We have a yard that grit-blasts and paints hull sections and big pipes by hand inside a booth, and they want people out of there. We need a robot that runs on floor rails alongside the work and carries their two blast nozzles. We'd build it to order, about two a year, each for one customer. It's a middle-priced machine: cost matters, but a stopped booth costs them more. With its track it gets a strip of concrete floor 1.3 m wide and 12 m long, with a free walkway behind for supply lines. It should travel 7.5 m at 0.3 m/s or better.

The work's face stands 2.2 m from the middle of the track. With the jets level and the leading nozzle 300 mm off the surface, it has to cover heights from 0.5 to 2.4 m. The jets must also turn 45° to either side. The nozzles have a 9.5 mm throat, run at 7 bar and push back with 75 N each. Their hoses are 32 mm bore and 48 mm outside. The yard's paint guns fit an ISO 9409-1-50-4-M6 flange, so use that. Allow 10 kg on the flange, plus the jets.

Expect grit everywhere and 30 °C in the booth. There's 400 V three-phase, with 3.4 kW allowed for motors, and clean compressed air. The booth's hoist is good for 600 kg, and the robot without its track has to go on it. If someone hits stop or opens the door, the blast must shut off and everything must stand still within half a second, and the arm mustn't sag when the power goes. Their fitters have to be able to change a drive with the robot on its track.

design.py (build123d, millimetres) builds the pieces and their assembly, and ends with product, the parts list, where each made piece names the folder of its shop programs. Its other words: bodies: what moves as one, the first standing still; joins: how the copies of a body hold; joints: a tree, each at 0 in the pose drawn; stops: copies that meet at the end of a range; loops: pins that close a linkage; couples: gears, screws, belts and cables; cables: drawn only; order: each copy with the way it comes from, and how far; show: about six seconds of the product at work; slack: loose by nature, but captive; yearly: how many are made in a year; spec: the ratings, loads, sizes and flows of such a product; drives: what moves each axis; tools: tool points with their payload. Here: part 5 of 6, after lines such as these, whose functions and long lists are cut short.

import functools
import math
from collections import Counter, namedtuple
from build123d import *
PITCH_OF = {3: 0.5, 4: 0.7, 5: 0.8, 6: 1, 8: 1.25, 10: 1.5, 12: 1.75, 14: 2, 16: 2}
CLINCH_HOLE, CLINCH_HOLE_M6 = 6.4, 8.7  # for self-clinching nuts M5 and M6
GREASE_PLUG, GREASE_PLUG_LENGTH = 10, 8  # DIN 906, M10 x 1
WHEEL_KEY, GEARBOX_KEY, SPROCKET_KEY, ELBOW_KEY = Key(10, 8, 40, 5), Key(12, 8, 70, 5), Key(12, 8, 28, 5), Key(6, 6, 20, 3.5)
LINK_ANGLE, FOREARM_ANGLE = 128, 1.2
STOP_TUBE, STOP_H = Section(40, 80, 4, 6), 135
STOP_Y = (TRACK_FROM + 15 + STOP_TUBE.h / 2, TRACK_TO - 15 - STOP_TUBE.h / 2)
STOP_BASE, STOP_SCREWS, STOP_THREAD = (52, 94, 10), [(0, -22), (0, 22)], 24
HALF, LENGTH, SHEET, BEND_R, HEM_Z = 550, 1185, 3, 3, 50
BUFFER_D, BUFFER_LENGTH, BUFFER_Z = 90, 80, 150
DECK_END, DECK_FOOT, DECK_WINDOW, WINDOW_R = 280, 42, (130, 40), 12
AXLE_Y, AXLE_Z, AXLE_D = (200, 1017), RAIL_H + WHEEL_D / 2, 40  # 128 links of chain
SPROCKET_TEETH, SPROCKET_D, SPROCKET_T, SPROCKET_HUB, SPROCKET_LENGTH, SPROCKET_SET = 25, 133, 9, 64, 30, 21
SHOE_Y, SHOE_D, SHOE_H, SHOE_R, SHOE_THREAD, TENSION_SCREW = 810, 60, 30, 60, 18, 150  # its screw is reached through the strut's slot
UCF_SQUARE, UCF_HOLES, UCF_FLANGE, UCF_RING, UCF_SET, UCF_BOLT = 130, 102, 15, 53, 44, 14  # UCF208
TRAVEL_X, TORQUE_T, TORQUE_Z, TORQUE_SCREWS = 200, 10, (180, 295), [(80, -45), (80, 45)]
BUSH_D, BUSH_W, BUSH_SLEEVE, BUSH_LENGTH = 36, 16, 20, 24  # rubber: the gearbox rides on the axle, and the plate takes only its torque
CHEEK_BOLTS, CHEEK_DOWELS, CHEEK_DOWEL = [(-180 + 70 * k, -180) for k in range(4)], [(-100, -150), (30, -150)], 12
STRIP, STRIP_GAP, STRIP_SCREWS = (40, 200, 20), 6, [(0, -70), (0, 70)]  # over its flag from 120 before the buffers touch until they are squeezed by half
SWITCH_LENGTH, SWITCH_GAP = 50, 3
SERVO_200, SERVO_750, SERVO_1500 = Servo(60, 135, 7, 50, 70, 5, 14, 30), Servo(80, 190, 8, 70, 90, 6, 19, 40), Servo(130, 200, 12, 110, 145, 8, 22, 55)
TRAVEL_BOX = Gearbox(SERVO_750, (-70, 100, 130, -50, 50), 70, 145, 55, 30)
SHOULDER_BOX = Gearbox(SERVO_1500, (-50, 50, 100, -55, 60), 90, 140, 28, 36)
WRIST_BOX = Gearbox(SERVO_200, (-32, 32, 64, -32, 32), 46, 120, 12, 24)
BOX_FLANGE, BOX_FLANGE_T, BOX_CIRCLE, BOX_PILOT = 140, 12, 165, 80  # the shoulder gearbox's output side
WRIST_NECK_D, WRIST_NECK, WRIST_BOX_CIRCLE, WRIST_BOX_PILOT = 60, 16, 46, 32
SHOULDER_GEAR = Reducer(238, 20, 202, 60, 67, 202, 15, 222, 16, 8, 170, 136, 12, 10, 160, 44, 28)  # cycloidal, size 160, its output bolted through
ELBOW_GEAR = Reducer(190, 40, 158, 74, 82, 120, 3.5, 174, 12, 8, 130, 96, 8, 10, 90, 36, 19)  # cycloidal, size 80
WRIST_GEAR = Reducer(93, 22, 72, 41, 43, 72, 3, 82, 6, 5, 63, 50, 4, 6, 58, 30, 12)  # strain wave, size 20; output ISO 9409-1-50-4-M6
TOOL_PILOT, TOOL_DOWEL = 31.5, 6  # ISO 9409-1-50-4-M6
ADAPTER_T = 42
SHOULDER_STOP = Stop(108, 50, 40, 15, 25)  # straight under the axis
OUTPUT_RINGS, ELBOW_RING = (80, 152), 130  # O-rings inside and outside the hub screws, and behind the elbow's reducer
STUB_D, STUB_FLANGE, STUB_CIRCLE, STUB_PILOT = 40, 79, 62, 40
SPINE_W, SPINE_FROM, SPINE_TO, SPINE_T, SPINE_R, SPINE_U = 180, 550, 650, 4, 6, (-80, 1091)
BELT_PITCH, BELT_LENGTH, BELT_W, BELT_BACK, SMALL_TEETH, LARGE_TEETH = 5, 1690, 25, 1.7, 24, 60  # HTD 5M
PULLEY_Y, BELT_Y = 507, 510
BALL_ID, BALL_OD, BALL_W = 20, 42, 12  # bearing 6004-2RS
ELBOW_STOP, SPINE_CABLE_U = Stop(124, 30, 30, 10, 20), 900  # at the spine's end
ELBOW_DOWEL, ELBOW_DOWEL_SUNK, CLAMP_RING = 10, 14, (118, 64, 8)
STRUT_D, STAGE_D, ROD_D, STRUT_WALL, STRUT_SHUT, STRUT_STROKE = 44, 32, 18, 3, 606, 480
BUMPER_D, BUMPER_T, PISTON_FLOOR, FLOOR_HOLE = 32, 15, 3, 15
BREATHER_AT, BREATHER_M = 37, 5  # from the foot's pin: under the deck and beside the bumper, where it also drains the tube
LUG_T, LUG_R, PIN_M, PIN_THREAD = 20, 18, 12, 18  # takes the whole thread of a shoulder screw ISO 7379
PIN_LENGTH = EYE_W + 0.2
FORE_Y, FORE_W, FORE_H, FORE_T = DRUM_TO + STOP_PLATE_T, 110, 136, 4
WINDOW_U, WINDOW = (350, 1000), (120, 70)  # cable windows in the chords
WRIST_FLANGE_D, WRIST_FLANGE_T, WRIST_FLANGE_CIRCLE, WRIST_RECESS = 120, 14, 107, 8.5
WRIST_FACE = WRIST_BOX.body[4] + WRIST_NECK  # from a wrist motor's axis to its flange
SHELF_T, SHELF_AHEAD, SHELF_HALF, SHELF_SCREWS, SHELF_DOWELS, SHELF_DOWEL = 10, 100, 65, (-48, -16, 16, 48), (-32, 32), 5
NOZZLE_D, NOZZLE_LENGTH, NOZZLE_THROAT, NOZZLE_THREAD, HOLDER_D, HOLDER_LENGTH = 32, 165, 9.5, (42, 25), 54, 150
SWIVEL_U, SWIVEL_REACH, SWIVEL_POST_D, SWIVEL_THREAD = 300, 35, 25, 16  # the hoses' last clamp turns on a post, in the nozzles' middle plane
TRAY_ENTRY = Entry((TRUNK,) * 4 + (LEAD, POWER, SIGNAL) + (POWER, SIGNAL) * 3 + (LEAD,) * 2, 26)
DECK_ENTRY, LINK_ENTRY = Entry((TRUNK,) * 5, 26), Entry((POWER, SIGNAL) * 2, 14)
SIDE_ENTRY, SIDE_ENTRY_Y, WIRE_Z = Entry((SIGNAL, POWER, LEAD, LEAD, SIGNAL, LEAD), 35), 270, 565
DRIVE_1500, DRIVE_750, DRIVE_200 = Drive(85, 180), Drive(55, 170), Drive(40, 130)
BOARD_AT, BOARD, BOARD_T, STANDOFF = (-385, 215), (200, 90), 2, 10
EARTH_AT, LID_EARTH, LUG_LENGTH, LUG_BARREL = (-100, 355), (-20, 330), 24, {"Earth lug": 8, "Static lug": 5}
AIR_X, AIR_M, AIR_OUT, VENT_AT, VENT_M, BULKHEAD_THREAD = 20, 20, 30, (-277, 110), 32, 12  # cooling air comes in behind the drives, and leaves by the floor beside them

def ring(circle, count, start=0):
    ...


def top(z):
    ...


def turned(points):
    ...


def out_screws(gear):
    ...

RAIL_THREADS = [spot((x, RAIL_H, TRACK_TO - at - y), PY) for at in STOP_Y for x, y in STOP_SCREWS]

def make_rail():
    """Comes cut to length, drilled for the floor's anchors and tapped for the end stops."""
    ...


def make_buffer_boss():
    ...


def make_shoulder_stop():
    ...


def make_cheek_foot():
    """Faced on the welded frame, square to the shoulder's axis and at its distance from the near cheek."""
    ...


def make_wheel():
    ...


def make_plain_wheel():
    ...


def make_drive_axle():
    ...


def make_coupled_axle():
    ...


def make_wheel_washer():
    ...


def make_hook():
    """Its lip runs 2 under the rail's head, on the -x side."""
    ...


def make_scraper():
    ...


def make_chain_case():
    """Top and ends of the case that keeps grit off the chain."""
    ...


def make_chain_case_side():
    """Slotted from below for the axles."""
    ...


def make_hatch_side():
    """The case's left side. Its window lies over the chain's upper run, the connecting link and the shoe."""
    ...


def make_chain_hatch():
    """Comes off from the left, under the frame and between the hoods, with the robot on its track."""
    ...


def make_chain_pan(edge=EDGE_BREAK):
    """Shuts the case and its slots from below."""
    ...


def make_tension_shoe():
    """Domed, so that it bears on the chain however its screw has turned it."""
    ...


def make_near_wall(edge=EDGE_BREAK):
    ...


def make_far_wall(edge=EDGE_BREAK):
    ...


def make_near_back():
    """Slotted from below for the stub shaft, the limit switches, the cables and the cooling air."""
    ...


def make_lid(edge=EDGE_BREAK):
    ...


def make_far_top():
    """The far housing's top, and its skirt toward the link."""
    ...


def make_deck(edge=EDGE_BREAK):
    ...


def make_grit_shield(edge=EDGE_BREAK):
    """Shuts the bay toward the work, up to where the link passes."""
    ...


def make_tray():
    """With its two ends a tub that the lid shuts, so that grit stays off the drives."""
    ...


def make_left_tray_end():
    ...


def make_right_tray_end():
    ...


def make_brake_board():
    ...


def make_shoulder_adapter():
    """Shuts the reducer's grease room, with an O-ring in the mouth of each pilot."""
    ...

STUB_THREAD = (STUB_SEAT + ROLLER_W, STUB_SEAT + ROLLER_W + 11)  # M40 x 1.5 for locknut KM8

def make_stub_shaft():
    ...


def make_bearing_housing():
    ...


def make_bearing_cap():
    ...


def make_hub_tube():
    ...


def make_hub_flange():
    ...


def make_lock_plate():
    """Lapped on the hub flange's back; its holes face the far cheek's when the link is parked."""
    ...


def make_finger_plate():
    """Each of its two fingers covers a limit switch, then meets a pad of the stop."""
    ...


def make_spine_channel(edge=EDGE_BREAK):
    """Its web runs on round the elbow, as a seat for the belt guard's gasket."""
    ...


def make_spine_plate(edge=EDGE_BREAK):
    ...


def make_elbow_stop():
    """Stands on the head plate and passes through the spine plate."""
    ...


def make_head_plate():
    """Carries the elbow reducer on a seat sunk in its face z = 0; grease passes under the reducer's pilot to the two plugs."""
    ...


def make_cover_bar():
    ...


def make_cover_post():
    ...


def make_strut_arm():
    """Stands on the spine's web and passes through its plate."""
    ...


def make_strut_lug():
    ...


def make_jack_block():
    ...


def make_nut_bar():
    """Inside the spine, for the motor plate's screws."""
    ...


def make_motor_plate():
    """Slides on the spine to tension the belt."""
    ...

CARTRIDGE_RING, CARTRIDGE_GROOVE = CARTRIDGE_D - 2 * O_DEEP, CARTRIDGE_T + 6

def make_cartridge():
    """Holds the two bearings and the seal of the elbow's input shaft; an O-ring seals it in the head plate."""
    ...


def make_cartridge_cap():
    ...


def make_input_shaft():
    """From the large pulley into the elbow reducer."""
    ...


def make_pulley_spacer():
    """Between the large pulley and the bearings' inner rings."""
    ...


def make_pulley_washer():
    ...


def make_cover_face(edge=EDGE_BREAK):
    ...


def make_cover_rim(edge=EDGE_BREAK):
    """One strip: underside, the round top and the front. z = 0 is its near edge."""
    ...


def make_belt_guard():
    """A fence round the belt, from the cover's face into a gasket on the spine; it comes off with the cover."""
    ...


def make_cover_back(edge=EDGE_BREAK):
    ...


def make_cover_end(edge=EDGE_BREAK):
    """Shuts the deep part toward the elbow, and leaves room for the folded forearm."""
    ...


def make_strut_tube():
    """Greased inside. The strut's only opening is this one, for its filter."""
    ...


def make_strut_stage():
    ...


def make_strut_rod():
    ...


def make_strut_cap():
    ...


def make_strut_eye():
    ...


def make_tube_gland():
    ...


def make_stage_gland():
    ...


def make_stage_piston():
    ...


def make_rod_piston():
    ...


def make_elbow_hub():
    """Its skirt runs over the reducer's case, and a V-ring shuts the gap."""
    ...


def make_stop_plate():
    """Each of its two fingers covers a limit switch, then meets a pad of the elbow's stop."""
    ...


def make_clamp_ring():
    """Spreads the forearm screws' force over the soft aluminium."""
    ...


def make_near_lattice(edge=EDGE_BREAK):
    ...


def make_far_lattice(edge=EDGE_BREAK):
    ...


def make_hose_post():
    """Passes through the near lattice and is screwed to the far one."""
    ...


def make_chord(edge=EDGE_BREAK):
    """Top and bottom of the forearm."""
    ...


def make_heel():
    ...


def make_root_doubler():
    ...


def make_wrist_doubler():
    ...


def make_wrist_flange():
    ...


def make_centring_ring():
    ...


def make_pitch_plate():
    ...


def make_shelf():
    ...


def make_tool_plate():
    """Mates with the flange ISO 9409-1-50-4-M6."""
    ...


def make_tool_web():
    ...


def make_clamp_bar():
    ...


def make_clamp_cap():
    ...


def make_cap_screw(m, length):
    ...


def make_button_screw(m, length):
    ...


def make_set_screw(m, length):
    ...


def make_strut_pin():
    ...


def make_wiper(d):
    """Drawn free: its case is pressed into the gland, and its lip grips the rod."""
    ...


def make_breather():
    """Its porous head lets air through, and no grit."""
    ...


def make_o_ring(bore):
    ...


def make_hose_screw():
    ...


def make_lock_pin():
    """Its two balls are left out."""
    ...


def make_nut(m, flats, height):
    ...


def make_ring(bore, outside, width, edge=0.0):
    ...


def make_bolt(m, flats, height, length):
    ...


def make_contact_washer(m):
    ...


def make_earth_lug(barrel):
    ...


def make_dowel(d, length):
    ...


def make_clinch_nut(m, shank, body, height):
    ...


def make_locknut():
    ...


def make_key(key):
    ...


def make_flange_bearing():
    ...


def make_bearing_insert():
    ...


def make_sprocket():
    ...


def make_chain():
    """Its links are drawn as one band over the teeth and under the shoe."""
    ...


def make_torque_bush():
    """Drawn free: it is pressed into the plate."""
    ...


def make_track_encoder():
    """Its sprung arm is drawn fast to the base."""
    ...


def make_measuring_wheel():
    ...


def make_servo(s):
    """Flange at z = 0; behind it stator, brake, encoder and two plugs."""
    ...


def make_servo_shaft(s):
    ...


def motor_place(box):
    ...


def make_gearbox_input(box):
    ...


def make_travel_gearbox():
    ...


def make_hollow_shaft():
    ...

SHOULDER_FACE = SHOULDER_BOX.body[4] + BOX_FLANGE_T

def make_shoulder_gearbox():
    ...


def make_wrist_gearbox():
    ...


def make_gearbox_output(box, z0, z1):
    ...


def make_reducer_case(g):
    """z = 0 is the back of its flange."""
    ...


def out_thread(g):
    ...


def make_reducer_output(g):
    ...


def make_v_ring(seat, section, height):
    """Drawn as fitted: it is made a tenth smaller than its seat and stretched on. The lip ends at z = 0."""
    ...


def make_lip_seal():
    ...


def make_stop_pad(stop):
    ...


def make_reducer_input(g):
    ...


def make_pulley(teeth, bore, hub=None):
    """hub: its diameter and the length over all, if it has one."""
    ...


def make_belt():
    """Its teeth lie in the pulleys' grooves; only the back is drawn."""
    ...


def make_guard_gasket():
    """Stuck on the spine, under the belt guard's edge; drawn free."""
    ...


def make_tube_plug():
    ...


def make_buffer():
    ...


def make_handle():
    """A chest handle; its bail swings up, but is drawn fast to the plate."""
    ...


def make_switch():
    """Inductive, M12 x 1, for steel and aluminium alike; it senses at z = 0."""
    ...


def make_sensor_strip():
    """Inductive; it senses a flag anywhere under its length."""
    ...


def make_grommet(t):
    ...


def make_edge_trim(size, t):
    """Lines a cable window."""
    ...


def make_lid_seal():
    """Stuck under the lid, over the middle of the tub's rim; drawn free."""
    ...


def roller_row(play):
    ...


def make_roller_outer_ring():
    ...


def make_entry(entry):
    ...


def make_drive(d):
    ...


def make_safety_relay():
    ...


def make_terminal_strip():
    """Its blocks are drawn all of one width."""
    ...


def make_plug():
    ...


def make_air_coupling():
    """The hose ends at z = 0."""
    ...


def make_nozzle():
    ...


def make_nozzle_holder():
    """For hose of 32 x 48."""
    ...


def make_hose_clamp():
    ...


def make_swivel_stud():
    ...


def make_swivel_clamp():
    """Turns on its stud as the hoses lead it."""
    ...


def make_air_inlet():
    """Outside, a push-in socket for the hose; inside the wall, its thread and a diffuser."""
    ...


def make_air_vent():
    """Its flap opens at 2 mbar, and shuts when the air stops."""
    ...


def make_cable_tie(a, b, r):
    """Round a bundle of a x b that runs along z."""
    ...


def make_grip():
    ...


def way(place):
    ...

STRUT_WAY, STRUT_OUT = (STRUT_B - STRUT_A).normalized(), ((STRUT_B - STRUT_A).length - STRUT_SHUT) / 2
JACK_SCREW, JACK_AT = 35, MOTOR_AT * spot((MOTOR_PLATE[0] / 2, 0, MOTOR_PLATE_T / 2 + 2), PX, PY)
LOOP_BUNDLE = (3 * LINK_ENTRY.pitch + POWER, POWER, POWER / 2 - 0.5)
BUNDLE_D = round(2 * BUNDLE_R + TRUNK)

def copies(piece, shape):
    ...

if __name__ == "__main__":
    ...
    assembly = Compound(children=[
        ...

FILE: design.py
        *copies("Cheek foot", make_cheek_foot()),  # Cheek foot
        *copies("Shoulder stop", make_shoulder_stop()),  # Shoulder stop
        *copies("Drive axle", make_drive_axle()),  # Drive axle
        *copies("Coupled axle", make_coupled_axle()),  # Coupled axle
        *copies("Wheel", make_wheel()),  # Wheel
        *copies("Plain wheel", make_plain_wheel()),  # Plain wheel
        *copies("Wheel washer", make_wheel_washer()),  # Wheel washer
        *copies("Hook", make_hook()),  # Hook
        *copies("Scraper", make_scraper()),  # Scraper
        *copies("Chain case", make_chain_case()),  # Chain case
        *copies("Chain case side", make_chain_case_side()),  # Chain case side
        *copies("Hatch side", make_hatch_side()),  # Hatch side
        *copies("Chain hatch", make_chain_hatch()),  # Chain hatch
        *copies("Chain pan", make_chain_pan()),  # Chain pan
        *copies("Tension shoe", make_tension_shoe()),  # Tension shoe
        *copies("Tension boss", make_buffer_boss()),  # Tension boss
        *copies("Near wall", make_near_wall()),  # Near wall
        *copies("Near back", make_near_back()),  # Near back
        *copies("Lid", make_lid()),  # Lid
        *copies("Far wall", make_far_wall()),  # Far wall
        *copies("Far top", make_far_top()),  # Far top
        *copies("Deck", make_deck()),  # Deck
        *copies("Grit shield", make_grit_shield()),  # Grit shield
        *copies("Tray", make_tray()),  # Tray
        *copies("Left tray end", make_left_tray_end()),  # Left tray end
        *copies("Right tray end", make_right_tray_end()),  # Right tray end
        *copies("Brake board", make_brake_board()),  # Brake board
        *copies("Shoulder adapter", make_shoulder_adapter()),  # Shoulder adapter
        *copies("Stub shaft", make_stub_shaft()),  # Stub shaft
        *copies("Bearing housing", make_bearing_housing()),  # Bearing housing
        *copies("Bearing cap", make_bearing_cap()),  # Bearing cap
        *copies("Hub tube", make_hub_tube()),  # Hub tube
        *copies("Hub flange", make_hub_flange()),  # Hub flange
        *copies("Lock plate", make_lock_plate()),  # Lock plate
        *copies("Finger plate", make_finger_plate()),  # Finger plate
        *copies("Spine channel", make_spine_channel()),  # Spine channel
        *copies("Spine plate", make_spine_plate()),  # Spine plate
        *copies("Head plate", make_head_plate()),  # Head plate
        *copies("Elbow stop", make_elbow_stop()),  # Elbow stop
        *copies("Cover bar", make_cover_bar()),  # Cover bar
        *copies("Cover post", make_cover_post()),  # Cover post
        *copies("Strut arm", make_strut_arm()),  # Strut arm
        *copies("Jack block", make_jack_block()),  # Jack block
        *copies("Nut bar", make_nut_bar()),  # Nut bar
        *copies("Strut lug", make_strut_lug()),  # Strut lug
        *copies("Motor plate", make_motor_plate()),  # Motor plate
        *copies("Cartridge", make_cartridge()),  # Cartridge
        *copies("Cartridge cap", make_cartridge_cap()),  # Cartridge cap
        *copies("Input shaft", make_input_shaft()),  # Input shaft
        *copies("Pulley washer", make_pulley_washer()),  # Pulley washer
        *copies("Pulley spacer", make_pulley_spacer()),  # Pulley spacer
        *copies("Cover face", make_cover_face()),  # Cover face
        *copies("Cover rim", make_cover_rim()),  # Cover rim
        *copies("Belt guard", make_belt_guard()),  # Belt guard
        *copies("Cover back", make_cover_back()),  # Cover back
        *copies("Cover end", make_cover_end()),  # Cover end
        *copies("Strut tube", make_strut_tube()),  # Strut tube
        *copies("Strut cap", make_strut_cap()),  # Strut cap
        *copies("Strut eye", make_strut_eye()),  # Strut eye
        *copies("Strut stage", make_strut_stage()),  # Strut stage
        *copies("Strut rod", make_strut_rod()),  # Strut rod
        *copies("Tube gland", make_tube_gland()),  # Tube gland
        *copies("Stage gland", make_stage_gland()),  # Stage gland
        *copies("Stage piston", make_stage_piston()),  # Stage piston
        *copies("Rod piston", make_rod_piston()),  # Rod piston
        *copies("Elbow hub", make_elbow_hub()),  # Elbow hub
        *copies("Stop plate", make_stop_plate()),  # Stop plate
        *copies("Clamp ring", make_clamp_ring()),  # Clamp ring
        *copies("Near lattice", make_near_lattice()),  # Near lattice
        *copies("Far lattice", make_far_lattice()),  # Far lattice
        *copies("Chord", make_chord()),  # Chord
        *copies("Heel", make_heel()),  # Heel
        *copies("Root doubler", make_root_doubler()),  # Root doubler
        *copies("Wrist doubler", make_wrist_doubler()),  # Wrist doubler
        *copies("Hose post", make_hose_post()),  # Hose post
        *copies("Wrist flange", make_wrist_flange()),  # Wrist flange
        *copies("Centring ring", make_centring_ring()),  # Centring ring
        *copies("Pitch plate", make_pitch_plate()),  # Pitch plate
        *copies("Shelf", make_shelf()),  # Shelf
        *copies("Tool plate", make_tool_plate()),  # Tool plate
        *copies("Tool web", make_tool_web()),  # Tool web
        *copies("Clamp bar", make_clamp_bar()),  # Clamp bar
        *copies("Clamp cap", make_clamp_cap()),  # Clamp cap
        *copies("Rail", make_rail()),  # Rail
        *copies("Tube plug", make_tube_plug()),  # Tube plug
        *copies("Flange bearing", make_flange_bearing()),  # Flange bearing
        *copies("Flange bearing insert", make_bearing_insert()),  # Flange bearing insert
        *copies("Wheel key", make_key(WHEEL_KEY)),  # Wheel key
        *copies("Gearbox key", make_key(GEARBOX_KEY)),  # Gearbox key
        *copies("Sprocket key", make_key(SPROCKET_KEY)),  # Sprocket key
        *copies("Sprocket", make_sprocket()),  # Sprocket
        *copies("Chain", make_chain()),  # Chain
        *copies("Torque bush", make_torque_bush()),  # Torque bush
        *copies("Torque bush sleeve", make_ring(10.5, BUSH_SLEEVE, BUSH_LENGTH)),  # Torque bush sleeve
        *copies("Track encoder", make_track_encoder()),  # Track encoder
        *copies("Measuring wheel", make_measuring_wheel()),  # Measuring wheel
        *copies("Elbow key", make_key(ELBOW_KEY)),  # Elbow key
        *copies("Travel gearbox", make_travel_gearbox()),  # Travel gearbox
        *copies("Travel gearbox hollow shaft", make_hollow_shaft()),  # Travel gearbox hollow shaft
        *copies("Travel gearbox input", make_gearbox_input(TRAVEL_BOX)),  # Travel gearbox input
        *copies("Travel servo", make_servo(SERVO_750)),  # Travel servo
        *copies("Travel servo rotor", make_servo_shaft(SERVO_750)),  # Travel servo rotor
        *copies("Elbow servo", make_servo(SERVO_750)),  # Elbow servo
        *copies("Elbow servo rotor", make_servo_shaft(SERVO_750)),  # Elbow servo rotor
        *copies("Shoulder servo", make_servo(SERVO_1500)),  # Shoulder servo
        *copies("Shoulder servo rotor", make_servo_shaft(SERVO_1500)),  # Shoulder servo rotor
        *copies("Wrist servo", make_servo(SERVO_200)),  # Wrist servo
        *copies("Wrist servo rotor", make_servo_shaft(SERVO_200)),  # Wrist servo rotor
        *copies("Shoulder reducer", make_reducer_case(SHOULDER_GEAR)),  # Shoulder reducer
        *copies("Shoulder reducer output", make_reducer_output(SHOULDER_GEAR)),  # Shoulder reducer output
        *copies("Shoulder reducer input", make_reducer_input(SHOULDER_GEAR)),  # Shoulder reducer input
        *copies("Shoulder gearbox", make_shoulder_gearbox()),  # Shoulder gearbox
        *copies("Shoulder gearbox output", make_gearbox_output(SHOULDER_BOX, -30, SHOULDER_FACE + ADAPTER_T + 30)),  # Shoulder gearbox output
        *copies("Shoulder gearbox input", make_gearbox_input(SHOULDER_BOX)),  # Shoulder gearbox input
        *copies("Elbow reducer", make_reducer_case(ELBOW_GEAR)),  # Elbow reducer
        *copies("Elbow reducer output", make_reducer_output(ELBOW_GEAR)),  # Elbow reducer output
        *copies("Elbow reducer input", make_reducer_input(ELBOW_GEAR)),  # Elbow reducer input
        *copies("Wrist gearbox", make_wrist_gearbox()),  # Wrist gearbox
        *copies("Wrist gearbox output", make_gearbox_output(WRIST_BOX, -20, WRIST_FACE + WRIST_FLANGE_T + 16)),  # Wrist gearbox output
        *copies("Wrist gearbox input", make_gearbox_input(WRIST_BOX)),  # Wrist gearbox input
        *copies("Strain wave unit", make_reducer_case(WRIST_GEAR)),  # Strain wave unit
        *copies("Strain wave output", make_reducer_output(WRIST_GEAR)),  # Strain wave output
        *copies("Wave generator", make_reducer_input(WRIST_GEAR)),  # Wave generator
        *copies("Roller bearing outer ring", make_roller_outer_ring()),  # Roller bearing outer ring
        *copies("Roller bearing inner ring", turned(roller_row(0))),  # Roller bearing inner ring
        *copies("Locknut", make_locknut()),  # Locknut
        *copies("Bearing plug", turned([(0, -7), (16.4, -7, 0.8), (16.4, -5), (16, -5), (16, 0), (19, 0), (19, 2, 1), (0, 2)])),  # Bearing plug
        *copies("Large pulley", make_pulley(LARGE_TEETH, BALL_ID)),  # Large pulley
        *copies("Small pulley", make_pulley(SMALL_TEETH, SERVO_750.shaft, (32, SPINE_FROM - 3.5 - PULLEY_Y))),  # Small pulley
        *copies("Belt", make_belt()),  # Belt
        *copies("Guard gasket", make_guard_gasket()),  # Guard gasket
        *copies("Shaft seal", make_lip_seal()),  # Shaft seal
        *copies("Shoulder V-ring", make_v_ring(SHOULDER_GEAR.output, 8, 14)),  # Shoulder V-ring
        *copies("Elbow V-ring", make_v_ring(ELBOW_GEAR.outside, 6.5, 8)),  # Elbow V-ring
        *copies("Shoulder stop pad", make_stop_pad(SHOULDER_STOP)),  # Shoulder stop pad
        *copies("Elbow stop pad", make_stop_pad(ELBOW_STOP)),  # Elbow stop pad
        *copies("Lock pin", make_lock_pin()),  # Lock pin
        *copies("Strut pin", make_strut_pin()),  # Strut pin
        *copies("Tube wiper", make_wiper(STAGE_D)),  # Tube wiper
        *copies("Stage wiper", make_wiper(ROD_D)),  # Stage wiper
        *copies("Strut bumper", turned([(0, 0), (BUMPER_D / 2, 0), (BUMPER_D / 2, BUMPER_T, 1), (0, BUMPER_T)])),  # Strut bumper
        *copies("Strut breather", make_breather()),  # Strut breather
        *copies("Grease plug", make_set_screw(GREASE_PLUG, GREASE_PLUG_LENGTH)),  # Grease plug
        *copies("Buffer", make_buffer()),  # Buffer
        *copies("Handle", make_handle()),  # Handle
        *copies("Limit switch", make_switch()),  # Limit switch
        *copies("Travel limit switch", make_sensor_strip()),  # Travel limit switch
        *copies("Tray grommet", make_grommet(SHEET)),  # Tray grommet
        *copies("Spine grommet", make_grommet(SPINE_T)),  # Spine grommet
        *copies("Tray cable entry", make_entry(TRAY_ENTRY)),  # Tray cable entry
        *copies("Side cable entry", make_entry(SIDE_ENTRY)),  # Side cable entry
        *copies("Chord edge trim", make_edge_trim(WINDOW, FORE_T)),  # Chord edge trim
        *copies("Deck edge trim", make_edge_trim(DECK_WINDOW, SHEET)),  # Deck edge trim
        *copies("Lid seal", make_lid_seal()),  # Lid seal
        *copies("Air inlet", make_air_inlet()),  # Air inlet
        *copies("Air inlet nut", make_nut(AIR_M, 24, 4)),  # Air inlet nut
        *copies("Air vent", make_air_vent()),  # Air vent
        *copies("Air vent nut", make_nut(VENT_M, 36, 5)),  # Air vent nut
        *copies("Deck cable entry", make_entry(DECK_ENTRY)),  # Deck cable entry
        *copies("Link cable entry", make_entry(LINK_ENTRY)),  # Link cable entry
        *copies("Servo drive 1500 W", make_drive(DRIVE_1500)),  # Servo drive 1500 W
        *copies("Servo drive 750 W", make_drive(DRIVE_750)),  # Servo drive 750 W
        *copies("Servo drive 200 W", make_drive(DRIVE_200)),  # Servo drive 200 W
        *copies("Terminal strip", make_terminal_strip()),  # Terminal strip
        *copies("Safety relay", make_safety_relay()),  # Safety relay
        *copies("Earth lug", make_earth_lug(LUG_BARREL["Earth lug"])),  # Earth lug
        *copies("Static lug", make_earth_lug(LUG_BARREL["Static lug"])),  # Static lug
        *copies("Contact washer M5", make_contact_washer(5)),  # Contact washer M5
        *copies("Contact washer M6", make_contact_washer(6)),  # Contact washer M6
        *copies("Contact washer M8", make_contact_washer(8)),  # Contact washer M8
        *copies("Plug", make_plug()),  # Plug
        *copies("Air coupling", make_air_coupling()),  # Air coupling
        *copies("Nozzle", make_nozzle()),  # Nozzle
        *copies("Nozzle holder", make_nozzle_holder()),  # Nozzle holder
        *copies("Grip", make_grip()),  # Grip
        *copies("Hose clamp", make_hose_clamp()),  # Hose clamp
        *copies("Swivel stud", make_swivel_stud()),  # Swivel stud
        *copies("Swivel clamp", make_swivel_clamp()),  # Swivel clamp
        *copies("Loop tie", make_cable_tie(*LOOP_BUNDLE)),  # Loop tie
        *copies("Umbilical tie", make_cable_tie(BUNDLE_D, BUNDLE_D, BUNDLE_D / 2 - 1)),  # Umbilical tie
        *copies("O-ring 49", make_o_ring(CARTRIDGE_RING)),  # O-ring 49
        *copies("O-ring 80", make_o_ring(BOX_PILOT)),  # O-ring 80
        *copies("O-ring 130", make_o_ring(ELBOW_RING)),  # O-ring 130
        *copies("O-ring 152", make_o_ring(OUTPUT_RINGS[1])),  # O-ring 152
        *copies("O-ring 202", make_o_ring(SHOULDER_GEAR.pilot)),  # O-ring 202
        *copies("Sprocket set screw", make_set_screw(8, 10)),  # Sprocket set screw
        *copies("Earth stud", make_dowel(6, 12)),  # Earth stud
        *copies("Earth nut", make_nut(6, 10, 5.2)),  # Earth nut
        *copies("Earth screw", make_cap_screw(6, 12)),  # Earth screw
        *copies("Tension screw", make_bolt(12, 18, 7.5, TENSION_SCREW)),  # Tension screw
        *copies("Tension nut", make_nut(12, 18, 10.8)),  # Tension nut
        *copies("Jack screw", make_bolt(6, 10, 4, JACK_SCREW)),  # Jack screw
        *copies("Bearing set screw", make_set_screw(8, 8)),  # Bearing set screw
        *copies("Scraper washer", make_ring(6.4, 12, 1.6)),  # Scraper washer
        *copies("Motor plate washer", make_ring(6.4, 12, 1.6)),  # Motor plate washer
        *copies("Switch nut", make_nut(12, 18, 6)),  # Switch nut
        *copies("Jack nut", make_nut(6, 10, 3)),  # Jack nut
        *copies("Board stand-off", make_ring(3, 4.2, STANDOFF)),  # Board stand-off
        *copies("Clinch nut", make_clinch_nut(5, CLINCH_HOLE, 8.7, 2)),  # Clinch nut
        *copies("Hose clamp nut", make_clinch_nut(6, CLINCH_HOLE_M6, 11, 4)),  # Hose clamp nut
        *copies("Hose screw", make_hose_screw()),  # Hose screw
        *copies("Flange dowel", make_dowel(TOOL_DOWEL, 16)),  # Flange dowel
        *copies("Shelf dowel", make_dowel(SHELF_DOWEL, 16)),  # Shelf dowel
        *copies("Elbow dowel", make_dowel(ELBOW_DOWEL, 60)),  # Elbow dowel
        *copies("Cheek dowel", make_dowel(CHEEK_DOWEL, 35)),  # Cheek dowel
        *copies("Cheek washer", make_ring(17, 30, 3)),  # Cheek washer
        *copies("Ball bearing outer ring", make_ring(27.1, BALL_OD, BALL_W, 0.3)),  # Ball bearing outer ring
        *copies("Ball bearing inner ring", make_ring(BALL_ID, 27, BALL_W, 0.3)),  # Ball bearing inner ring
        *copies("Bearing bolt", make_cap_screw(14, 30)),  # Bearing bolt
        *copies("Wheel screw", make_cap_screw(12, 25)),  # Wheel screw
        *copies("Torque screw", make_cap_screw(10, 40)),  # Torque screw
        *copies("Hook screw", make_cap_screw(10, 20)),  # Hook screw
        *copies("Scraper screw", make_cap_screw(6, 16)),  # Scraper screw
        *copies("Travel servo screw", make_cap_screw(6, 20)),  # Travel servo screw
        *copies("Elbow servo screw", make_cap_screw(6, 16)),  # Elbow servo screw
        *copies("Shoulder servo screw", make_cap_screw(8, 25)),  # Shoulder servo screw
        *copies("Wrist servo screw", make_cap_screw(5, 20)),  # Wrist servo screw
        *copies("Entry screw", make_cap_screw(5, 20)),  # Entry screw
        *copies("Drive screw", make_cap_screw(5, 10)),  # Drive screw
        *copies("Elbow reducer screw", make_cap_screw(8, 50)),  # Elbow reducer screw
        *copies("Motor plate screw", make_cap_screw(6, 20)),  # Motor plate screw
        *copies("Shoulder reducer screw", make_cap_screw(8, 80)),  # Shoulder reducer screw
        *copies("Hub screw", make_cap_screw(10, 70)),  # Hub screw
        *copies("Gearbox screw", make_cap_screw(8, 25)),  # Gearbox screw
        *copies("Stub screw", make_cap_screw(8, 25)),  # Stub screw
        *copies("Lug screw", make_cap_screw(10, 35)),  # Lug screw
        *copies("Housing screw", make_cap_screw(8, 55)),  # Housing screw
        *copies("Cheek bolt", make_cap_screw(16, 35)),  # Cheek bolt
        *copies("End stop screw", make_cap_screw(12, 30)),  # End stop screw
        *copies("Encoder screw", make_cap_screw(6, 20)),  # Encoder screw
        *copies("Forearm screw", make_cap_screw(10, 70)),  # Forearm screw
        *copies("Hose post screw", make_cap_screw(10, 20)),  # Hose post screw
        *copies("Forearm flange screw", make_cap_screw(5, 30)),  # Forearm flange screw
        *copies("Shelf flange screw", make_cap_screw(5, 25)),  # Shelf flange screw
        *copies("Wrist gearbox screw", make_cap_screw(5, 16)),  # Wrist gearbox screw
        *copies("Strain wave screw", make_cap_screw(5, 35)),  # Strain wave screw
        *copies("Pitch screw", make_cap_screw(6, 25)),  # Pitch screw
        *copies("Shelf screw", make_cap_screw(6, 20)),  # Shelf screw
        *copies("Tool screw", make_cap_screw(6, 20)),  # Tool screw
        *copies("Clamp screw", make_cap_screw(6, 45)),  # Clamp screw
        *copies("Board screw", make_button_screw(3, 6)),  # Board screw
        *copies("Frame screw", make_button_screw(5, 10)),  # Frame screw
        *copies("Cartridge screw", make_button_screw(6, 20)),  # Cartridge screw
        *copies("Pulley screw", make_button_screw(6, 16)),  # Pulley screw
        *copies("Cover screw", make_button_screw(6, 12)),  # Cover screw
        *copies("Hood screw", make_button_screw(5, 8)),  # Hood screw
        *copies("Side screw", make_button_screw(8, 14)),  # Side screw
    ])


# ================================================================ product
S235, S355, C45, ALLOY, ALU, ALU_SHEET = "mild steel S235", "structural steel S355", "steel C45", "alloy steel 42CrMo4", "aluminium 6061-T6", "aluminium 5052-H32"
STAINLESS, BRONZE = "stainless steel 304", "phosphor bronze"
RAW, RUSTY, SCALE, DUSTY = "#4a4640 steel", "#665440 steel", "#4f5d62 steel", "#736c60 steel"  # hot-rolled, oiled and unpainted
BLACK, BROWN, ANODISED, CASE, MOTOR = "black paint", "#86643a paint", "#2b2b2b aluminium", "grey paint", "black paint"
UCF, ROLLER, BALL = "sealed flange bearing UCF208", "sealed spherical roller bearing BS2-2208, 40 x 80 x 28", "sealed ball bearing 6004-2RS, 20 x 42 x 12"
BUSH, ENCODER = "rubber bush 36 x 16 bonded on a steel sleeve 10.5 x 20 x 24", "measuring wheel encoder on a sprung arm, 200 mm a turn, 24 V, IP67"
TRAVEL_UNIT, SHOULDER_BEVEL, WRIST_BEVEL = "hollow-shaft helical bevel gearbox 50:1, 150 N m, IP65", "bevel gearbox 4:1, 60 N m, IP65", "bevel gearbox 1:1, 5 N m, IP65"
SHOULDER_UNIT, ELBOW_UNIT = "cycloidal reducer size 160, 156:1, 1600 N m, with main bearing and output seal", "cycloidal reducer size 80, 171:1, 784 N m, with main bearing and output seal"
WRIST_UNIT = "strain wave reducer size 20, 100:1, 40 N m, with crossed roller bearing and output seal"
SWIVEL = "swivelling twin hose clamp 2 x 48 on a stud M10, rubber-lined"


def servo_name(watts, torque):
    return f"AC servo motor 400 V {watts} W, {torque} N m at 3000 rpm, with 24 V spring brake, thermal protector and absolute encoder, IP65"


def drive_name(watts, amps):
    return f"servo drive 400 V {watts} W, {amps} A peak, with 24 V logic supply, quick-stop input, safe torque off and field bus"


def made(folder, material, finish, **more):
    return {"folder": folder, "material": material, "finish": finish, **more}


def bought(name, finish, grams=None, material=C45, **more):
    return {"bought": name, "finish": finish, "material": material, **({"grams": grams} if grams else {}), **more}


def thread(d, start, end, pitch=None, male=False):
    return {"male": male, "d": d, "pitch": pitch or PITCH_OF[d], "from": start, "to": end}


def sunk(d, points, z, depth):
    return [thread(d, (*p, z), (*p, z - depth)) for p in points]


def bulkhead(d, end):
    return thread(d, (0, 0, 0), (0, 0, end), 1.5, end < 0)


def motor_threads(box):
    return [thread(box.servo.screw, *((motor_place(box) * Pos(*p, z)).position for z in (0, 14))) for p in ring(box.servo.circle, 4, 45)]


def output_threads(g):
    return sunk(g.out_screw, out_screws(g), g.length, out_thread(g))


def hinge(name, carrier, place, span=None, moves=None):
    return {"name": name, "type": "hinge", "on": carrier, "moves": moves or name, "at": place.position, "axis": way(place), **({"range": span} if span else {})}


def geared(follows, drive, ratio, between):
    return {"follows": follows, "drive": drive, "ratio": ratio, "between": between, "unit": True}


def drive(joint, by, rated, peak, speed):
    return {"joint": joint, "by": by, "rated": rated, "peak": peak, "speed": speed, "brake": True}


TRAVEL_RANGE = [STOP_Y[0] + STOP_TUBE.h / 2 + BUFFER_LENGTH, STOP_Y[1] - STOP_TUBE.h / 2 - LENGTH - BUFFER_LENGTH]
FOLD = 180 - LINK_ANGLE + FOREARM_ANGLE
STRUT_RANGE = [-STRUT_OUT, STRUT_STROKE - STRUT_OUT]

product = {
    "name": "Rail-mounted hull blasting and painting robot",
    "yearly": 2,
    "pieces": {
        "Tie": made("tie", S235, RUSTY),
        "End stop": made("end_stop", S235, RUSTY),
        "End stop base": made("end_stop_base", S235, RUSTY),
        "Limit flag": made("limit_flag", S235, RUSTY),
        "Left side member": made("left_side_member", S235, RAW),
        "Right side member": made("right_side_member", S235, RAW),
        "Near cross member": made("near_cross_member", S235, RAW),
        "Far cross member": made("far_cross_member", S235, RAW),
        "Near end member": made("near_end_member", S235, RAW),
        "Far end member": made("far_end_member", S235, RAW),
        "Buffer boss": made("buffer_boss", S235, RAW),
        "Wheel plate": made("wheel_plate", S235, RAW),
        "Hood pad": made("hood_pad", S235, RAW),
        "Near shim": made("near_shim", S235, RAW),
        "Far shim": made("far_shim", S235, RAW),
        "Torque plate": made("torque_plate", S235, RAW),
        "Switch bracket": made("switch_bracket", S235, RAW),
        "Encoder plate": made("encoder_plate", S235, RAW),
        "Gusset": made("gusset", S235, RAW),
        "Strut foot": made("strut_foot", S235, RAW),
        "Pin rack": made("pin_rack", S235, RAW),
        "Corner plate": made("corner_plate", S355, RAW),
        "Near cheek": made("near_cheek", S355, RAW),
        "Far cheek": made("far_cheek", S355, RAW),
        "Cheek foot": made("cheek_foot", S355, RAW),
        "Shoulder stop": made("shoulder_stop", S355, RAW),
        "Drive axle": made("drive_axle", ALLOY, "steel"),
        "Coupled axle": made("coupled_axle", ALLOY, "steel"),
        "Wheel": made("wheel", C45, "blackened steel"),
        "Plain wheel": made("plain_wheel", C45, "blackened steel"),
        "Wheel washer": made("wheel_washer", S235, "zinc steel"),
        "Hook": made("hook", S355, "zinc steel"),
        "Scraper": made("scraper", "rubber NBR", "black rubber"),
        "Chain case": made("chain_case", S235, RAW),
        "Chain case side": made("chain_case_side", S235, RAW),
        "Hatch side": made("hatch_side", S235, RAW),
        "Chain hatch": made("chain_hatch", S235, RAW),
        "Chain pan": made("chain_pan", S235, RAW),
        "Tension shoe": made("tension_shoe", "acetal (POM)", "white plastic"),
        "Tension boss": made("buffer_boss", S235, RAW),
        "Near wall": made("near_wall", S235, SCALE),
        "Near back": made("near_back", S235, SCALE),
        "Lid": made("lid", S235, DUSTY),
        "Far wall": made("far_wall", S235, SCALE),
        "Far top": made("far_top", S235, DUSTY),
        "Deck": made("deck", S235, DUSTY),
        "Grit shield": made("grit_shield", S235, SCALE),
        "Tray": made("tray", S235, CASE),
        "Left tray end": made("left_tray_end", S235, CASE),
        "Right tray end": made("right_tray_end", S235, CASE),
        "Brake board": made("brake_board", "FR4", "green plastic"),
        "Shoulder adapter": made("shoulder_adapter", ALU, "aluminium"),
        "Stub shaft": made("stub_shaft", ALLOY, "steel", threads=[thread(STUB_D, (0, 0, STUB_THREAD[1]), (0, 0, STUB_THREAD[0]), 1.5, True)]),
        "Bearing housing": made("bearing_housing", C45, "steel"),
        "Bearing cap": made("bearing_cap", ALU, "aluminium"),
        "Hub tube": made("hub_tube", S355, BLACK),
        "Hub flange": made("hub_flange", S355, BLACK),
        "Lock plate": made("lock_plate", S355, BLACK),
        "Finger plate": made("finger_plate", S355, BLACK),
        "Spine channel": made("spine_channel", S355, BLACK),
        "Spine plate": made("spine_plate", S355, BLACK),
        "Head plate": made("head_plate", S355, BLACK),
        "Elbow stop": made("elbow_stop", S355, BLACK),
        "Cover bar": made("cover_bar", S235, BLACK),
        "Cover post": made("cover_post", S235, BLACK),
        "Strut arm": made("strut_arm", S235, BLACK),
        "Jack block": made("jack_block", S235, BLACK),
        "Nut bar": made("nut_bar", S235, BLACK),
        "Strut lug": made("strut_lug", S235, "zinc steel"),
        "Motor plate": made("motor_plate", S235, "zinc steel"),
        "Cartridge": made("cartridge", C45, "steel"),
        "Cartridge cap": made("cartridge_cap", S235, "zinc steel"),
        "Input shaft": made("input_shaft", ALLOY, "steel"),
        "Pulley washer": made("pulley_washer", S235, "zinc steel"),
        "Pulley spacer": made("pulley_spacer", C45, "steel"),
        "Cover face": made("cover_face", ALU_SHEET, "aluminium"),
        "Cover rim": made("cover_rim", ALU_SHEET, "aluminium"),
        "Belt guard": made("belt_guard", ALU_SHEET, "aluminium"),
        "Cover back": made("cover_back", ALU_SHEET, "aluminium"),
        "Cover end": made("cover_end", ALU_SHEET, "aluminium"),
        "Strut tube": made("strut_tube", S235, BROWN),
        "Strut cap": made("strut_cap", S235, BROWN),
        "Strut eye": made("strut_eye", STAINLESS, "chrome"),
        "Strut stage": made("strut_stage", STAINLESS, "chrome"),
        "Strut rod": made("strut_rod", STAINLESS, "chrome"),
        "Tube gland": made("tube_gland", BRONZE, "bronze"),
        "Stage gland": made("stage_gland", BRONZE, "bronze"),
        "Stage piston": made("stage_piston", BRONZE, "bronze"),
        "Rod piston": made("rod_piston", BRONZE, "bronze"),
        "Elbow hub": made("elbow_hub", ALU, "aluminium"),
        "Stop plate": made("stop_plate", ALU, ANODISED),
        "Clamp ring": made("clamp_ring", S355, "zinc steel"),
        "Near lattice": made("near_lattice", ALU_SHEET, BLACK),
        "Far lattice": made("far_lattice", ALU_SHEET, BLACK),
        "Chord": made("chord", ALU_SHEET, BLACK),
        "Heel": made("heel", ALU_SHEET, BLACK),
        "Root doubler": made("root_doubler", ALU_SHEET, BLACK),
        "Wrist doubler": made("wrist_doubler", ALU_SHEET, BLACK),
        "Hose post": made("hose_post", ALU, ANODISED),
        "Wrist flange": made("wrist_flange", ALU, ANODISED),
        "Centring ring": made("centring_ring", C45, "steel"),
        "Pitch plate": made("pitch_plate", ALU, "#8b908a aluminium"),
        "Shelf": made("shelf", ALU, ANODISED),
        "Tool plate": made("tool_plate", ALU, BLACK),
        "Tool web": made("tool_web", ALU, BLACK),
        "Clamp bar": made("clamp_bar", ALU, BLACK),
        "Clamp cap": made("clamp_cap", ALU, ANODISED),
        "Rail": bought("crane rail DIN 536 A45, 10.4 m, 690 MPa", RUSTY, threads=[thread(12, *((face * top(z)).position for z in (0, -STOP_THREAD))) for face in RAIL_THREADS]),
        "Tube plug": bought("ribbed plug for tube 80 x 40 x 4", "black plastic", 20, "LDPE"),
        "Flange bearing": bought(UCF, "#3b4a45 paint", 1300, "cast iron"),
        "Flange bearing insert": bought(UCF, "steel", 600, threads=[thread(8, (UCF_RING / 2, 0, UCF_SET), (AXLE_D / 2, 0, UCF_SET))]),
        "Wheel key": bought("parallel key DIN 6885 A 10x8x40", "steel"),
        "Gearbox key": bought("parallel key DIN 6885 A 12x8x70", "steel"),
        "Sprocket key": bought("parallel key DIN 6885 A 12x8x28", "steel"),
        "Sprocket": bought("sprocket 10B-1, 25 teeth, bore 40 with keyway and set screw", "blackened steel", threads=[thread(8, (0, SPROCKET_HUB / 2, SPROCKET_SET), (0, AXLE_D / 2, SPROCKET_SET))]),
        "Chain": bought("sealed roller chain 10B-1, 128 links, with connecting link", "blackened steel", 1900),
        "Torque bush": bought(BUSH, "black rubber", material="rubber NR"),
        "Torque bush sleeve": bought(BUSH, "zinc steel"),

        "Track encoder": bought(ENCODER, "aluminium", 520, ALU),
        "Measuring wheel": bought(ENCODER, "black rubber", 80, "rubber NBR"),
        "Elbow key": bought("parallel key DIN 6885 A 6x6x20", "steel"),
        "Travel gearbox": bought(TRAVEL_UNIT, CASE, 9500, threads=motor_threads(TRAVEL_BOX) + sunk(10, TORQUE_SCREWS, TRAVEL_BOX.body[4], 20)),
        "Travel gearbox hollow shaft": bought(TRAVEL_UNIT, "steel", 950),
        "Travel gearbox input": bought(TRAVEL_UNIT, "steel", 500),
        "Travel servo": bought(servo_name(750, 2.4), MOTOR, 2700),
        "Travel servo rotor": bought(servo_name(750, 2.4), "steel", 800),
        "Elbow servo": bought(servo_name(750, 2.4), MOTOR, 2700),
        "Elbow servo rotor": bought(servo_name(750, 2.4), "steel", 800, threads=sunk(6, [(0, 0)], SERVO_750.reach, 18)),
        "Shoulder servo": bought(servo_name(1500, 4.8), MOTOR, 6500),
        "Shoulder servo rotor": bought(servo_name(1500, 4.8), "steel", 2200),
        "Wrist servo": bought(servo_name(200, 0.64), MOTOR, 1100),
        "Wrist servo rotor": bought(servo_name(200, 0.64), "steel", 300),
        "Shoulder reducer": bought(SHOULDER_UNIT, "steel", 10000),
        "Shoulder reducer output": bought(SHOULDER_UNIT, "steel", 11500),
        "Shoulder reducer input": bought(SHOULDER_UNIT, "steel", 400),
        "Shoulder gearbox": bought(SHOULDER_BEVEL, CASE, 6500, threads=motor_threads(SHOULDER_BOX)),
        "Shoulder gearbox output": bought(SHOULDER_BEVEL, "steel", 900),
        "Shoulder gearbox input": bought(SHOULDER_BEVEL, "steel", 700),
        "Elbow reducer": bought(ELBOW_UNIT, "steel", 4500),
        "Elbow reducer output": bought(ELBOW_UNIT, "steel", 4600, threads=output_threads(ELBOW_GEAR)),
        "Elbow reducer input": bought(ELBOW_UNIT, "steel", 200),
        "Wrist gearbox": bought(WRIST_BEVEL, "#4a4038 paint", 650, threads=motor_threads(WRIST_BOX) + sunk(5, ring(WRIST_BOX_CIRCLE, 4, 45), WRIST_FACE, 14)),
        "Wrist gearbox output": bought(WRIST_BEVEL, "steel", 120),
        "Wrist gearbox input": bought(WRIST_BEVEL, "steel", 180),
        "Strain wave unit": bought(WRIST_UNIT, "blackened steel", 520),
        "Strain wave output": bought(WRIST_UNIT, "steel", 380, threads=output_threads(WRIST_GEAR)),
        "Wave generator": bought(WRIST_UNIT, "steel", 80),
        "Roller bearing outer ring": bought(ROLLER, "steel", 380),
        "Roller bearing inner ring": bought(ROLLER, "steel", 190),
        "Locknut": bought("locknut KM8, M40 x 1.5, self-locking", "steel", threads=[thread(STUB_D, (0, 0, 9), (0, 0, 0), 1.5)]),
        "Bearing plug": bought("sealing plug 32", "black plastic", material="HDPE"),
        "Large pulley": bought("timing pulley HTD 5M, 60 teeth, 25 wide, bore 20 with keyway", "aluminium", material=ALU),
        "Small pulley": bought("timing pulley HTD 5M, 24 teeth, 25 wide, bore 19 with keyway", "steel"),
        "Belt": bought(f"toothed belt HTD {BELT_LENGTH}-5M-{BELT_W}", "black rubber", 160, "rubber CR"),
        "Guard gasket": bought("self-adhesive closed-cell EPDM foam strip 8 x 6", "black rubber", 15, "foam"),
        "Shaft seal": bought("radial shaft seal DIN 3760 A 26 x 37 x 7", "black rubber", material="rubber NBR"),
        "Shoulder V-ring": bought("V-ring seal VA-170", "black rubber", material="rubber NBR"),
        "Elbow V-ring": bought("V-ring seal VL-190", "black rubber", material="rubber NBR"),
        "Shoulder stop pad": bought("polyurethane buffer pad 50 x 25 x 15, 95 Shore A", "#7a4a1e rubber", material="TPU"),
        "Elbow stop pad": bought("polyurethane buffer pad 30 x 20 x 10, 95 Shore A", "#7a4a1e rubber", material="TPU"),
        "Lock pin": bought("ball lock pin 20 x 80, hardened stainless 17-4PH", "steel", material=STAINLESS),
        "Strut pin": bought("shoulder screw ISO 7379 16x20, M12", "zinc steel", threads=[thread(PIN_M, (0, 0, -PIN_LENGTH), (0, 0, -PIN_LENGTH - PIN_THREAD), male=True)]),
        "Tube wiper": bought("metal-cased rod wiper 32 x 40 x 4/7", "black rubber", material="rubber NBR"),
        "Stage wiper": bought("metal-cased rod wiper 18 x 26 x 4/7", "black rubber", material="rubber NBR"),
        "Strut bumper": bought("polyurethane buffer 32 x 15, 90 Shore A", "#7a4a1e rubber", material="TPU"),
        "Strut breather": bought("sintered bronze breather filter M5, 40 um", "bronze", material=BRONZE, threads=[thread(BREATHER_M, (0, 0, 0), (0, 0, -STRUT_WALL), male=True)]),
        "Grease plug": bought("taper screw plug DIN 906 M10 x 1", "zinc steel", threads=[thread(GREASE_PLUG, (0, 0, 0), (0, 0, -GREASE_PLUG_LENGTH), 1, True)]),
        "Buffer": bought("rubber buffer 90 x 80 with a steel stud M12", "black rubber", 700, "rubber NR", threads=[thread(12, (0, 0, 0), (0, 0, -25), male=True)]),
        "Handle": bought("folding chest handle, holes 110", "zinc steel", 200),
        "Limit switch": bought("inductive proximity switch M12 x 1, 24 V PNP, opening, 8 mm on all metals, IP67", "chrome", 25, "brass C360", threads=[thread(12, (0, 0, SWITCH_LENGTH - 6), (0, 0, 0), 1, True)]),
        "Travel limit switch": bought("inductive strip sensor 200 x 40, 24 V PNP, opening, 15 mm on steel, IP67", "yellow plastic", 300, "PBT-GF30", threads=sunk(5, STRIP_SCREWS, STRIP[2], 12)),
        "Tray grommet": bought("grommet 14 x 3", "black rubber", material="rubber EPDM"),
        "Spine grommet": bought("grommet 14 x 4", "black rubber", material="rubber EPDM"),
        "Tray cable entry": bought("split cable entry frame with strain relief, 15 ways, IP65", "black plastic", material="PA6"),
        "Side cable entry": bought("split cable entry frame with strain relief, 6 ways at 35, IP65", "black plastic", material="PA6"),
        "Chord edge trim": bought("edge trim grommet for 4 mm sheet, cut to length", "black rubber", material="rubber EPDM"),
        "Deck edge trim": bought("edge trim grommet for 3 mm sheet, cut to length", "black rubber", material="rubber EPDM"),
        "Lid seal": bought("self-adhesive closed-cell EPDM foam strip 20 x 12", "black rubber", 70, "foam"),
        "Air inlet": bought("push-in bulkhead fitting M20 x 1.5 for hose 14 x 10, with seal, throttle and diffuser", "chrome", 90, "brass C360", threads=[bulkhead(AIR_M, -BULKHEAD_THREAD)]),
        "Air inlet nut": bought("gland locknut M20 x 1.5", "chrome", material="brass C360", threads=[bulkhead(AIR_M, 4)]),
        "Air vent": bought("non-return enclosure vent M32 x 1.5 with seal, IP65", "grey plastic", material="PA6", threads=[bulkhead(VENT_M, -BULKHEAD_THREAD)]),
        "Air vent nut": bought("gland locknut M32 x 1.5", "chrome", material="brass C360", threads=[bulkhead(VENT_M, 5)]),
        "Deck cable entry": bought("split cable entry frame with strain relief, 5 x 14, IP65", "black plastic", material="PA6"),
        "Link cable entry": bought("split cable entry frame with strain relief, 4 ways, IP65", "black plastic", material="PA6"),
        "Servo drive 1500 W": bought(drive_name(1500, 14), CASE, 2700, ALU),
        "Servo drive 750 W": bought(drive_name(750, 8), CASE, 1800, ALU),
        "Servo drive 200 W": bought(drive_name(200, 3), CASE, 1000, ALU),
        "Terminal strip": bought("terminal blocks on rail TS35: 21 of 400 V 32 A, three with fuses for 24 V, four earth blocks for 10 mm2 bonded to the rail, and a bus coupler", "grey plastic", 800, "PA6"),
        "Safety relay": bought("two-channel safety relay 24 V with contact expansion, on rail TS35: three instant and four delayed contacts 6 A, with feedback contact", "yellow plastic", 550, "PA6"),
        "Earth lug": bought("ring terminal M6, 10 mm2", "tin", material="copper"),
        "Static lug": bought("ring terminal M6, 4 mm2", "tin", material="copper"),
        "Contact washer M5": bought("toothed contact washer NF E 25-511 M5", "zinc steel"),
        "Contact washer M6": bought("toothed contact washer NF E 25-511 M6", "zinc steel"),
        "Contact washer M8": bought("toothed contact washer NF E 25-511 M8", "zinc steel"),
        "Plug": bought("heavy-duty modular plug, IP65: 400 V 40 A insert, earth contact for 10 mm2, 24 V 16 A insert, signal and bus inserts", "grey paint", 600, ALU),
        "Air coupling": bought("quick coupling plug DN 7.2 for air hose 14 x 10", "chrome", material="brass C360"),
        "Nozzle": bought("venturi blast nozzle, boron carbide, throat 9.5, 1 1/4 NPSM", "aluminium", 420, ALU, threads=[thread(NOZZLE_THREAD[0], (0, 0, 0), (0, 0, -NOZZLE_THREAD[1]), 2.2, True)]),
        "Nozzle holder": bought("nylon nozzle holder for hose 32 x 48, 1 1/4 NPSM", "#e0bd1c plastic", 170, "PA6", threads=[thread(NOZZLE_THREAD[0], (0, 0, 0), (0, 0, -NOZZLE_THREAD[1]), 2.2)]),
        "Grip": bought("cylindrical grip 44 x 95 with a steel stud M8", "black plastic", 120, "PA6", threads=[thread(8, (0, 0, 0), (0, 0, -12), male=True)]),
        "Hose clamp": bought("twin hose clamp 2 x 48, rubber-lined steel band", "black rubber", 110),
        "Swivel stud": bought(SWIVEL, "blackened steel", threads=[thread(10, (0, 0, 0), (0, 0, -SWIVEL_THREAD), male=True)]),
        "Swivel clamp": bought(SWIVEL, "black rubber", 200),
        "Loop tie": bought("cable tie 200 x 7.6", "grey plastic", material="PA6"),
        "Umbilical tie": bought("cable tie 200 x 7.6, black", "black plastic", material="PA6"),
        "O-ring 49": {"bought": "ORING 49x2"},
        "O-ring 80": {"bought": "ORING 80x2"},
        "O-ring 130": {"bought": "ORING 130x2"},
        "O-ring 152": {"bought": "ORING 152x2"},
        "O-ring 202": {"bought": "ORING 202x2"},
        "Sprocket set screw": {"bought": "ISO4026 M8x10"},
        "Earth stud": {"bought": "STUD M6x12"},
        "Earth nut": {"bought": "ISO4032 M6"},
        "Earth screw": {"bought": "ISO4762 M6x12"},
        "Tension screw": {"bought": "ISO4017 M12x150"},
        "Tension nut": {"bought": "ISO4032 M12"},
        "Jack screw": {"bought": "ISO4017 M6x35"},
        "Bearing set screw": {"bought": "ISO4026 M8x8"},
        "Scraper washer": {"bought": "ISO7089 M6"},
        "Motor plate washer": {"bought": "ISO7089 M6"},
        "Switch nut": {"bought": "ISO4035 M12x1"},
        "Jack nut": {"bought": "ISO4035 M6"},
        "Board stand-off": {"bought": "STANDOFF M3x10"},
        "Clinch nut": {"bought": "CLINCH M5"},
        "Hose clamp nut": {"bought": "CLINCH M6"},
        "Hose screw": {"bought": "TAPPING 4.2x9.5"},
        "Flange dowel": {"bought": "ISO2338 6x16"},
        "Shelf dowel": {"bought": "ISO2338 5x16"},
        "Elbow dowel": {"bought": "ISO2338 10x60"},
        "Cheek dowel": {"bought": "ISO2338 12x35"},
        "Cheek washer": {"bought": "ISO7089 M16"},
        "Ball bearing outer ring": bought(BALL, "steel", 45),
        "Ball bearing inner ring": bought(BALL, "steel", 24),
        "Bearing bolt": {"bought": "ISO4762 M14x30"},
        "Wheel screw": {"bought": "ISO4762 M12x25"},
        "Torque screw": {"bought": "ISO4762 M10x40"},
        "Hook screw": {"bought": "ISO4762 M10x20"},
        "Scraper screw": {"bought": "ISO4762 M6x16"},
        "Travel servo screw": {"bought": "ISO4762 M6x20"},
        "Elbow servo screw": {"bought": "ISO4762 M6x16"},
        "Shoulder servo screw": {"bought": "ISO4762 M8x25"},
        "Wrist servo screw": {"bought": "ISO4762 M5x20"},
        "Entry screw": {"bought": "ISO4762 M5x20"},
        "Drive screw": {"bought": "ISO4762 M5x10"},
        "Elbow reducer screw": {"bought": "ISO4762 M8x50"},
        "Motor plate screw": {"bought": "ISO4762 M6x20"},
        "Shoulder reducer screw": {"bought": "ISO4762 M8x80"},
        "Hub screw": {"bought": "ISO4762 M10x70"},
        "Gearbox screw": {"bought": "ISO4762 M8x25"},
        "Stub screw": {"bought": "ISO4762 M8x25"},
        "Lug screw": {"bought": "ISO4762 M10x35"},
        "Housing screw": {"bought": "ISO4762 M8x55"},
        "Cheek bolt": {"bought": "ISO4762 M16x35"},
        "End stop screw": {"bought": "ISO4762 M12x30"},
        "Encoder screw": {"bought": "ISO4762 M6x20"},
        "Forearm screw": {"bought": "ISO4762 M10x70"},
        "Hose post screw": {"bought": "ISO4762 M10x20"},
        "Forearm flange screw": {"bought": "ISO4762 M5x30"},
        "Shelf flange screw": {"bought": "ISO4762 M5x25"},
        "Wrist gearbox screw": {"bought": "ISO4762 M5x16"},
        "Strain wave screw": {"bought": "ISO4762 M5x35"},
        "Pitch screw": {"bought": "ISO4762 M6x25"},
        "Shelf screw": {"bought": "ISO4762 M6x20"},
        "Tool screw": {"bought": "ISO4762 M6x20"},
        "Clamp screw": {"bought": "ISO4762 M6x45"},
        "Board screw": {"bought": "ISO7380 M3x6"},
        "Frame screw": {"bought": "ISO7380 M5x10", "finish": "zinc steel"},
        "Cartridge screw": {"bought": "ISO7380 M6x20"},
        "Pulley screw": {"bought": "ISO7380 M6x16"},
        "Cover screw": {"bought": "ISO7380 M6x12", "finish": "zinc steel"},
        "Hood screw": {"bought": "ISO7380 M5x8", "finish": "zinc steel"},
        "Side screw": {"bought": "ISO7380 M8x14", "finish": "zinc steel"},
    },
